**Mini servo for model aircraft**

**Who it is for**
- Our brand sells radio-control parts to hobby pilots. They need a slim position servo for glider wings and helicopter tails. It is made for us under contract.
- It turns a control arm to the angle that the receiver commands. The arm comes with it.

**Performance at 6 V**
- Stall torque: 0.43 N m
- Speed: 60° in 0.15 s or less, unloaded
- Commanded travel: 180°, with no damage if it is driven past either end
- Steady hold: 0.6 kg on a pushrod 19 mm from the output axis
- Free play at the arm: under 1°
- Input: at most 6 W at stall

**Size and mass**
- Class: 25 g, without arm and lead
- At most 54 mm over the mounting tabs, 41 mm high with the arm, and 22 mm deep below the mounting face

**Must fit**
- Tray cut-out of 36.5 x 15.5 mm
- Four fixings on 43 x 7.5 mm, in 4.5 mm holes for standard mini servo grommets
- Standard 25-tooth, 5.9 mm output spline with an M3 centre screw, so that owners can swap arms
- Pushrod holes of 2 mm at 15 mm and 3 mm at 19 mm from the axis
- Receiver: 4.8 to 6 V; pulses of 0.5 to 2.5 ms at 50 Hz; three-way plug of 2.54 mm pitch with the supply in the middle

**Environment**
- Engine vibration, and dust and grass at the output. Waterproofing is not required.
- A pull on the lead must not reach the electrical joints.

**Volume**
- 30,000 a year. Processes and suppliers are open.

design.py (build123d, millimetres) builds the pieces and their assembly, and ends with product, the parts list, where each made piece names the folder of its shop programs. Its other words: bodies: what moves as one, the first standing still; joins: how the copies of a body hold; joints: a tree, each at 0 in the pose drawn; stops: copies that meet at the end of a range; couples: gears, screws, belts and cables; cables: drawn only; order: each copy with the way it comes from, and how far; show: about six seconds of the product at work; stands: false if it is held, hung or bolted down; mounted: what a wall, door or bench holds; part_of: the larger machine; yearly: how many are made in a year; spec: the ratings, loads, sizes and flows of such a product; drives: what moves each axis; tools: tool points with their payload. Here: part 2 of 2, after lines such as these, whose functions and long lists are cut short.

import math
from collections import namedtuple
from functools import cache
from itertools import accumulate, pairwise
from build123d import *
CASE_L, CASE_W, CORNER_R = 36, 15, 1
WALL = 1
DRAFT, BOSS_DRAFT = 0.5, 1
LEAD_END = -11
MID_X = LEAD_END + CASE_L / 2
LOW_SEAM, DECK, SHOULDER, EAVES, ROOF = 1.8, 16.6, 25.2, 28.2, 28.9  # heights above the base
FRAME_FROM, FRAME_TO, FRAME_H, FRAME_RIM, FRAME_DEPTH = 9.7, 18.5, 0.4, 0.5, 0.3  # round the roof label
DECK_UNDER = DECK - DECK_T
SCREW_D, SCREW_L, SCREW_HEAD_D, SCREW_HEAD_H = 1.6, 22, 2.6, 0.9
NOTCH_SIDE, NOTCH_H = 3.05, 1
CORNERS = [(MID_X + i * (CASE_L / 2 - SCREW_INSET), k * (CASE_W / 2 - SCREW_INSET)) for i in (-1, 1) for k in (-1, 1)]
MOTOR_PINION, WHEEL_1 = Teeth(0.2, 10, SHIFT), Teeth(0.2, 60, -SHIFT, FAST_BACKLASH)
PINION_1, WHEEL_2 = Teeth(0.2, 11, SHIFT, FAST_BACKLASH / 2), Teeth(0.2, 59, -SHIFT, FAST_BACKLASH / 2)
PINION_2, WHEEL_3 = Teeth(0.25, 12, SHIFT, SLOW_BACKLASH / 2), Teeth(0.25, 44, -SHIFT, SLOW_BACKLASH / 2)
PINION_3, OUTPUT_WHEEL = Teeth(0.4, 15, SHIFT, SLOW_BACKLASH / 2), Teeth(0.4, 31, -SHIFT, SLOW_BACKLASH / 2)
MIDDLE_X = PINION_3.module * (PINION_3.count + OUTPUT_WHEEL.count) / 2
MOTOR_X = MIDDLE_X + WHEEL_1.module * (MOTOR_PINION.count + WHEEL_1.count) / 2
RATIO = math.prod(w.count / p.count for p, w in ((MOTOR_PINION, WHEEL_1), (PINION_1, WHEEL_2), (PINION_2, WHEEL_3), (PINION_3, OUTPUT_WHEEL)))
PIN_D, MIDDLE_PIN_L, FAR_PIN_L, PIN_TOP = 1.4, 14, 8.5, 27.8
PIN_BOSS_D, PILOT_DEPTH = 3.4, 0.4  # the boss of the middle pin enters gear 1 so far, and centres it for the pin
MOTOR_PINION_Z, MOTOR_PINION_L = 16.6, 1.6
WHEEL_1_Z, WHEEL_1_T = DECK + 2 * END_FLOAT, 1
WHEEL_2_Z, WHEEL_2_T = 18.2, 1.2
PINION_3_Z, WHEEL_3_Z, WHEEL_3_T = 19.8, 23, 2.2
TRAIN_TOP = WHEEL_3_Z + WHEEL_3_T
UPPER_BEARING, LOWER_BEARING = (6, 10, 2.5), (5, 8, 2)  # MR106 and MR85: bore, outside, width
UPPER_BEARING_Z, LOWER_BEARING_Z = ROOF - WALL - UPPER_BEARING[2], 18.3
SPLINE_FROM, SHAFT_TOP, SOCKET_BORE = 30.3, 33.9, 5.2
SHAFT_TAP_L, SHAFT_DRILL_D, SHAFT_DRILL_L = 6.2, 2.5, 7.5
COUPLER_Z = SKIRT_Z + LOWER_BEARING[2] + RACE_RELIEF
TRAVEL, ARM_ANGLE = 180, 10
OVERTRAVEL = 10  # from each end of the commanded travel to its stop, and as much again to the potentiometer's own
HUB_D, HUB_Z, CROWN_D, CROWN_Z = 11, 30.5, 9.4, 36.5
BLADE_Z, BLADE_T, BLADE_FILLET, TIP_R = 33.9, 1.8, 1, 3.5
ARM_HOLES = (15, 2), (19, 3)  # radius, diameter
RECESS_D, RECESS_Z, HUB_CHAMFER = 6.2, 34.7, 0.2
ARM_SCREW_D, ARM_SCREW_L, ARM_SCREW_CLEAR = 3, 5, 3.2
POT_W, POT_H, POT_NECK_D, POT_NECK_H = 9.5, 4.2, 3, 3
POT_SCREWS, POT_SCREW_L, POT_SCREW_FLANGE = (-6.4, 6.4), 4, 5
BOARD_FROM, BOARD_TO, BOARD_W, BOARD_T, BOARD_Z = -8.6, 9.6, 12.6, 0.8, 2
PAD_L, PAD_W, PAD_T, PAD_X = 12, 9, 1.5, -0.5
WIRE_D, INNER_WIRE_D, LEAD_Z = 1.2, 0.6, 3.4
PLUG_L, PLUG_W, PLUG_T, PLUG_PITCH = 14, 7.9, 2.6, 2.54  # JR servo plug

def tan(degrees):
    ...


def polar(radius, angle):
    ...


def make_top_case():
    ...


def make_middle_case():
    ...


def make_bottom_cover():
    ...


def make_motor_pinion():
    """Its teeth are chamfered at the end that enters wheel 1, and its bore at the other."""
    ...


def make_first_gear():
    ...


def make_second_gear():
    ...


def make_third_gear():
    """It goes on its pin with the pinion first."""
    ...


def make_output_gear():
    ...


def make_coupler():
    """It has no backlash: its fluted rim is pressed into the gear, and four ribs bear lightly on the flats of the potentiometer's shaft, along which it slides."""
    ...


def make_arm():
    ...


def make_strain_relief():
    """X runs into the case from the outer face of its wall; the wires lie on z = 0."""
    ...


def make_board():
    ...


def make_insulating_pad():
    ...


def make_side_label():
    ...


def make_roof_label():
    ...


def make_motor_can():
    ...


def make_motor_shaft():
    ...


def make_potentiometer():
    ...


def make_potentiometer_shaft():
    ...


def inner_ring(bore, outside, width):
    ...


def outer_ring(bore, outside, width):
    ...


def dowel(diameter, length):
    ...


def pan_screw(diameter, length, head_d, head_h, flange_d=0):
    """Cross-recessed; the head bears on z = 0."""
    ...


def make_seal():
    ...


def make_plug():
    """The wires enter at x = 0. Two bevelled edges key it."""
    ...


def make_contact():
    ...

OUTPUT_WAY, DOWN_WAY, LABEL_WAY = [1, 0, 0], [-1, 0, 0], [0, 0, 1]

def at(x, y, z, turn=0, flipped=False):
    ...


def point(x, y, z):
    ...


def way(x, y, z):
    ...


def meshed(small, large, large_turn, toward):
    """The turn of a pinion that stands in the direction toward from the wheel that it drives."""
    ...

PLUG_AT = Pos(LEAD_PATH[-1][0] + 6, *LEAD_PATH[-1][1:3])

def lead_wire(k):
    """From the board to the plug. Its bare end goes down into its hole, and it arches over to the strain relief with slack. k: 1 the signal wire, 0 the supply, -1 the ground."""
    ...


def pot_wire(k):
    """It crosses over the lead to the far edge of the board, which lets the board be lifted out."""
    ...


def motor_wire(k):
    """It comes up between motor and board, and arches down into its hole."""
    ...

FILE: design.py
if __name__ == "__main__":
    case_screw, contact = pan_screw(SCREW_D, SCREW_L, SCREW_HEAD_D, SCREW_HEAD_H), make_contact()
    pot_screw = pan_screw(SCREW_D, POT_SCREW_L, 3, 1.3, POT_SCREW_FLANGE)
    out = -ARM_ANGLE
    third = meshed(PINION_3, OUTPUT_WHEEL, out, 0)
    second = meshed(PINION_2, WHEEL_3, third, 0)
    first = meshed(PINION_1, WHEEL_2, second, 180)
    label_z = (LOW_SEAM + DECK) / 2
    assembly = Compound(children=[
        at(0, 0, 0) * make_middle_case(),  # Middle case-1
        at(0, 0, 0) * make_top_case(),  # Top case-1
        at(0, 0, 0) * make_bottom_cover(),  # Bottom cover-1
        *[at(x, y, NOTCH_H, flipped=True) * case_screw for x, y in CORNERS],  # Case screw
        at(MOTOR_X, 0, DECK_UNDER) * make_motor_can(),  # Motor-1
        at(MOTOR_X, 0, DECK_UNDER) * make_motor_shaft(),  # Motor shaft-1
        at(MOTOR_X, 0, MOTOR_PINION_Z, meshed(MOTOR_PINION, WHEEL_1, first, 0)) * make_motor_pinion(),  # Motor pinion-1
        at(MIDDLE_X, 0, PIN_TOP - MIDDLE_PIN_L) * dowel(PIN_D, MIDDLE_PIN_L),  # Middle pin-1
        at(MOTOR_X, 0, PIN_TOP - FAR_PIN_L) * dowel(PIN_D, FAR_PIN_L),  # Far pin-1
        at(MIDDLE_X, 0, WHEEL_1_Z, first) * make_first_gear(),  # First gear-1
        at(MOTOR_X, 0, WHEEL_2_Z, second) * make_second_gear(),  # Second gear-1
        at(MIDDLE_X, 0, TRAIN_TOP, third, True) * make_third_gear(),  # Third gear-1
        at(0, 0, 0, out) * make_output_gear(),  # Output gear-1
        at(0, 0, COUPLER_Z, out) * make_coupler(),  # Coupler-1
        at(0, 0, UPPER_BEARING_Z) * inner_ring(*UPPER_BEARING),  # Upper bearing inner ring-1
        at(0, 0, UPPER_BEARING_Z) * outer_ring(*UPPER_BEARING),  # Upper bearing outer ring-1
        at(0, 0, LOWER_BEARING_Z) * inner_ring(*LOWER_BEARING),  # Lower bearing inner ring-1
        at(0, 0, LOWER_BEARING_Z) * outer_ring(*LOWER_BEARING),  # Lower bearing outer ring-1
        at(0, 0, DECK_UNDER) * make_potentiometer(),  # Potentiometer-1
        at(0, 0, DECK_UNDER, out) * make_potentiometer_shaft(),  # Potentiometer shaft-1
        *[at(x, 0, DECK_UNDER - POT_H, flipped=True) * pot_screw for x in POT_SCREWS],  # Potentiometer screw
        at(0, 0, BOARD_Z) * make_board(),  # Board-1
        at(PAD_X, 0, WALL) * make_insulating_pad(),  # Insulating pad-1
        at(LEAD_END, 0, LEAD_Z) * make_strain_relief(),  # Strain relief-1
        at(0, 0, (ROOF + HUB_Z) / 2) * make_seal(),  # Shaft seal-1
        at(0, 0, 0, out) * make_arm(),  # Arm-1
        at(0, 0, RECESS_Z) * pan_screw(ARM_SCREW_D, ARM_SCREW_L, 5.6, 2.4),  # Arm screw-1
        at(MID_X, (label_z - LOW_SEAM) * tan(DRAFT) - CASE_W / 2, label_z) * Rot(90 - DRAFT, 0, 0) * make_side_label(),  # Side label-1
        at((FRAME_FROM + FRAME_TO) / 2, 0, ROOF + FRAME_H - FRAME_DEPTH) * make_roof_label(),  # Roof label-1
        PLUG_AT * make_plug(),  # Plug-1
        *[PLUG_AT * Pos(1, k * PLUG_PITCH, 0) * contact for k in (-1, 0, 1)],  # Plug contact
    ])

CASE = {"material": "PA6-GF30", "finish": "#26272b plastic"}
BRASS = {"material": "brass C360", "finish": "brass"}
STEEL = {"material": "alloy steel 42CrMo4", "finish": "steel"}
MOTOR = "brushed DC motor, flat can 12 x 10 x 12.5, 6 V 1 A stall, 17000 rpm, 3 mN m, shaft diameter h5"
POT = "servo potentiometer 5k linear, 9.5 mm, 220 degrees"
PLUG = "JR servo plug, 3 way 2.54 mm, 3 A, with crimp contacts"
LEAD_FINISHES = {1: "#d19a1e plastic", 0: "#a82424 plastic", -1: "#4e2e20 plastic"}
STALL_TORQUE = round(0.003 * RATIO * 0.9 ** 4, 2)  # N m: the motor's, through four meshes
ARM_TIP = point(*polar(ARM_HOLES[-1][0], math.radians(-ARM_ANGLE)), BLADE_Z + BLADE_T / 2)


def hinge(name, body, x, z):
    return {"name": name, "type": "hinge", "on": "case", "moves": body, "at": point(x, 0, z), "axis": DOWN_WAY}


def mesh(follows, drive, pinion_teeth, wheel_teeth, pinion_copy, wheel_copy):
    return {"follows": follows, "drive": drive, "ratio": -wheel_teeth.count / pinion_teeth.count, "between": [pinion_copy, wheel_copy]}


def put(*copies, way=OUTPUT_WAY, travel=20):
    return {"put": list(copies), "from": way, "travel": travel}


def tapping(length):
    return [{"male": True, "d": SCREW_D, "pitch": -0.6, "from": [0, 0, 0], "to": [0, 0, -length]}]


product = {
    "name": "Metal-gear mini servo, 25 g",
    "yearly": 30000,
    "pieces": {
        "Top case": {"folder": "top_case", **CASE},
        "Middle case": {"folder": "middle_case", **CASE},
        "Bottom cover": {"folder": "bottom_cover", **CASE},
        "Motor pinion": {"folder": "motor_pinion", **BRASS},
        "First gear": {"folder": "first_gear", **STEEL},
        "Second gear": {"folder": "second_gear", **STEEL},
        "Third gear": {"folder": "third_gear", **STEEL},
        "Output gear": {"folder": "output_gear", **STEEL,
                        "threads": [{"male": False, "d": ARM_SCREW_D, "pitch": 0.5, "from": [0, 0, SHAFT_TOP], "to": [0, 0, SHAFT_TOP - SHAFT_TAP_L]}]},
        "Coupler": {"folder": "coupler", "material": "acetal (POM)", "finish": "white plastic"},
        "Arm": {"folder": "arm", "material": "aluminium 7075-T6", "finish": "gold"},
        "Strain relief": {"folder": "strain_relief", "material": "rubber NBR", "finish": "black rubber"},
        "Board": {"folder": "board", "material": "FR4", "finish": "green plastic"},
        "Insulating pad": {"folder": "insulating_pad", "material": "foam", "finish": "dark grey foam"},
        "Side label": {"folder": "side_label", "material": "PET", "finish": "#c8382c plastic"},
        "Roof label": {"folder": "roof_label", "material": "PET", "finish": "#c8382c plastic"},
        "Case screw": {"bought": "thread-forming screw 1.6 x 22, small pan head, cross recess", "material": "steel", "finish": "blackened steel", "threads": tapping(SCREW_L)},
        "Potentiometer screw": {"bought": "thread-forming screw 1.6 x 4, flanged pan head, cross recess", "material": "steel", "finish": "zinc steel", "threads": tapping(POT_SCREW_L)},
        "Arm screw": {"bought": "ISO7045 M3x5", "finish": "blackened steel"},
        "Middle pin": {"bought": "hardened and ground dowel pin 1.4 x 14, diameter h5, length within 0.1", "material": "bearing steel 100Cr6", "finish": "steel"},
        "Far pin": {"bought": "hardened and ground dowel pin 1.4 x 8.5, diameter h5, length within 0.1", "material": "bearing steel 100Cr6", "finish": "steel"},
        "Upper bearing inner ring": {"bought": "ball bearing MR106, 6 x 10 x 2.5", "material": "bearing steel 100Cr6", "finish": "steel", "grams": 0.2},
        "Upper bearing outer ring": {"bought": "ball bearing MR106, 6 x 10 x 2.5", "material": "bearing steel 100Cr6", "finish": "steel", "grams": 0.35},
        "Lower bearing inner ring": {"bought": "ball bearing MR85, 5 x 8 x 2", "material": "bearing steel 100Cr6", "finish": "steel", "grams": 0.1},
        "Lower bearing outer ring": {"bought": "ball bearing MR85, 5 x 8 x 2", "material": "bearing steel 100Cr6", "finish": "steel", "grams": 0.15},
        "Motor": {"bought": MOTOR, "material": "steel", "finish": "zinc steel", "grams": 6},
        "Motor shaft": {"bought": MOTOR, "material": "steel", "finish": "steel", "grams": 0.1},
        "Potentiometer": {"bought": POT, "material": "PBT-GF30", "finish": "black plastic", "grams": 0.7},
        "Potentiometer shaft": {"bought": POT, "material": "steel", "finish": "steel", "grams": 0.2},
        "Shaft seal": {"bought": "O-ring 6 x 1.8, silicone 50 Shore A, greased", "material": "silicone", "finish": "#b8302a rubber"},
        "Plug": {"bought": PLUG, "material": "PA6", "finish": "black plastic", "grams": 0.2},
        "Plug contact": {"bought": PLUG, "material": "brass C260", "finish": "gold", "grams": 0.07},
    },
    "bodies": {
        "case": ["Middle case-1"],
        "output": ["Output gear-1", "Coupler-1", "Potentiometer shaft-1", "Upper bearing inner ring-1", "Lower bearing outer ring-1", "Shaft seal-1", "Arm-1", "Arm screw-1"],
        "third gear": ["Third gear-1"],
        "second gear": ["Second gear-1"],
        "first gear": ["First gear-1"],
        "rotor": ["Motor shaft-1", "Motor pinion-1"],
    },
    # The gear pins are pressed to the floors of their seats, and slide into the roof. The output gear slides into the upper bearing and over the lower one, and its coupler onto the potentiometer's flats.
    "joins": [
        ["Motor pinion-1", "Motor shaft-1", "press"],  # pressed with the motor's tail on the anvil, which backs the shaft's end
        ["Middle pin-1", "Middle case-1", "press"],
        ["Far pin-1", "Middle case-1", "press"],
        ["Coupler-1", "Output gear-1", "press"],
        ["Upper bearing outer ring-1", "Top case-1", "press"],
        ["Lower bearing inner ring-1", "Middle case-1", "press"],
        ["Arm screw-1", "Output gear-1", "glue"],  # a low-strength threadlocker, which a screwdriver undoes
        ["Motor-1", "Middle case-1", "glue"],
        ["Insulating pad-1", "Bottom cover-1", "glue"],
        ["Side label-1", "Middle case-1", "glue"],
        ["Roof label-1", "Top case-1", "glue"],
    ],
    "joints": [
        {**hinge("output", "output", 0, UPPER_BEARING_Z), "range": [-ARM_ANGLE, TRAVEL - ARM_ANGLE]},
        hinge("third gear", "third gear", MIDDLE_X, WHEEL_3_Z),
        hinge("second gear", "second gear", MOTOR_X, WHEEL_3_Z),
        hinge("first gear", "first gear", MIDDLE_X, WHEEL_2_Z),
        hinge("rotor", "rotor", MOTOR_X, DECK_UNDER),
    ],
    "stops": [{"joint": "output", "at": end, "between": ["Output gear-1", "Top case-1"]} for end in (-ARM_ANGLE - OVERTRAVEL, TRAVEL - ARM_ANGLE + OVERTRAVEL)],
    "couples": [
        mesh("third gear", "output", PINION_3, OUTPUT_WHEEL, "Third gear-1", "Output gear-1"),
        mesh("second gear", "third gear", PINION_2, WHEEL_3, "Second gear-1", "Third gear-1"),
        mesh("first gear", "second gear", PINION_1, WHEEL_2, "First gear-1", "Second gear-1"),
        mesh("rotor", "first gear", MOTOR_PINION, WHEEL_1, "Motor pinion-1", "First gear-1"),
    ],
    # It holds a third of its stall torque for good, on 0.33 A and 0.65 W. 17000 rpm is 60 degrees in 0.14 s
    "drives": [{"joint": "output", "by": ["Motor-1", "Motor shaft-1"], "rated": round(STALL_TORQUE / 3, 2), "peak": STALL_TORQUE, "speed": round(17000 * 6 / RATIO), "brake": False}],
    "tools": [{"on": "Arm-1", "at": ARM_TIP, "payload_kg": 0.6}],
    # Supply: 4.8 to 6 V, 0.97 A at stall, from the receiver by the red and brown wires to J1; the yellow wire brings the pulse to U1.
    # 3.3 V, 10 mA: from regulator U2, for controller U1 and the potentiometer.
    # Motor: bridge Q1 to Q4 (4 A; U1 drives all four gates, the high ones through Q5 and Q6), 0.98 A at stall, where U1 holds the drive to 98%, by two wires from the pads M1.
    # Potentiometer: three wires to the pads RV1, its wiper to U1's converter.
    # The bridge brakes by shorting the motor. There is no holding brake and no stop circuit: taking away the supply stops it.
    # All wires are soldered at the board and the tags, and the lead is crimped in the plug's contacts; they are not pieces and have no joins
    "cables": [
        *[{"d": WIRE_D, "finish": finish, "through": lead_wire(k)} for k, finish in LEAD_FINISHES.items()],
        *[{"d": INNER_WIRE_D, "finish": f"{colour} plastic", "through": pot_wire(k)} for k, colour in enumerate(("black", "yellow", "red"))],
        *[{"d": INNER_WIRE_D, "finish": f"{colour} plastic", "through": motor_wire(k)} for k, colour in enumerate(("orange", "blue"))],
    ],
    # Gear 1 slides in under the hood and drops onto its pilot, which centres it for the pin. Teeth, pins, coupler and seal are greased as they go in.
    # The finished servo's neutral is measured and stored in U1
    "order": [
        put("Middle case-1"),
        {"put": ["First gear-1"], "path": [way(0, 0, PILOT_DEPTH), way(0, -20, 0)]},
        put("Middle pin-1", "Far pin-1"),
        put("Lower bearing inner ring-1", "Lower bearing outer ring-1"),
        {"group": "motor", "steps": [put("Motor-1", "Motor shaft-1"), put("Motor pinion-1")]},
        put("@motor", way=DOWN_WAY),
        put("Potentiometer-1", "Potentiometer shaft-1", way=DOWN_WAY, travel=25),
        put("Potentiometer screw-1", "Potentiometer screw-2", way=DOWN_WAY),
        put("Second gear-1"),
        {"group": "output gear", "steps": [put("Output gear-1"), put("Coupler-1", way=DOWN_WAY)]},
        put("@output gear"),
        put("Third gear-1"),
        {"group": "top case", "steps": [put("Top case-1"), put("Upper bearing inner ring-1", "Upper bearing outer ring-1", way=DOWN_WAY)]},
        put("@top case"),
        put("Strain relief-1", "Board-1", way=DOWN_WAY),
        {"group": "bottom cover", "steps": [put("Bottom cover-1"), put("Insulating pad-1")]},
        put("@bottom cover", way=DOWN_WAY),
        put(*[f"Case screw-{k}" for k in (1, 2, 3, 4)], way=DOWN_WAY, travel=25),
        put("Side label-1", way=LABEL_WAY),
        put("Roof label-1"),
        put("Shaft seal-1"),
        put("Arm-1"),
        put("Arm screw-1"),
        put("Plug-1", *[f"Plug contact-{k}" for k in (1, 2, 3)], way=LABEL_WAY),  # it comes on the lead, with the board
    ],
    "show": [
        {"move": {"output": 80}, "seconds": 1},
        {"move": {"output": 140}, "seconds": 0.8},
        {"move": {"output": 20}, "seconds": 1.2},
        {"move": {"output": 165}, "seconds": 1.4},
        {"move": {"output": 0}, "seconds": 1.6},
    ],
    "stands": False,
    "mounted": ["Top case-1"],
    "part_of": "model aircraft",
    "spec": {"grams": 27, "volts": 6, "watts": 6, "loads": [{"joint": "output", "newton_metres": STALL_TORQUE}]},
}
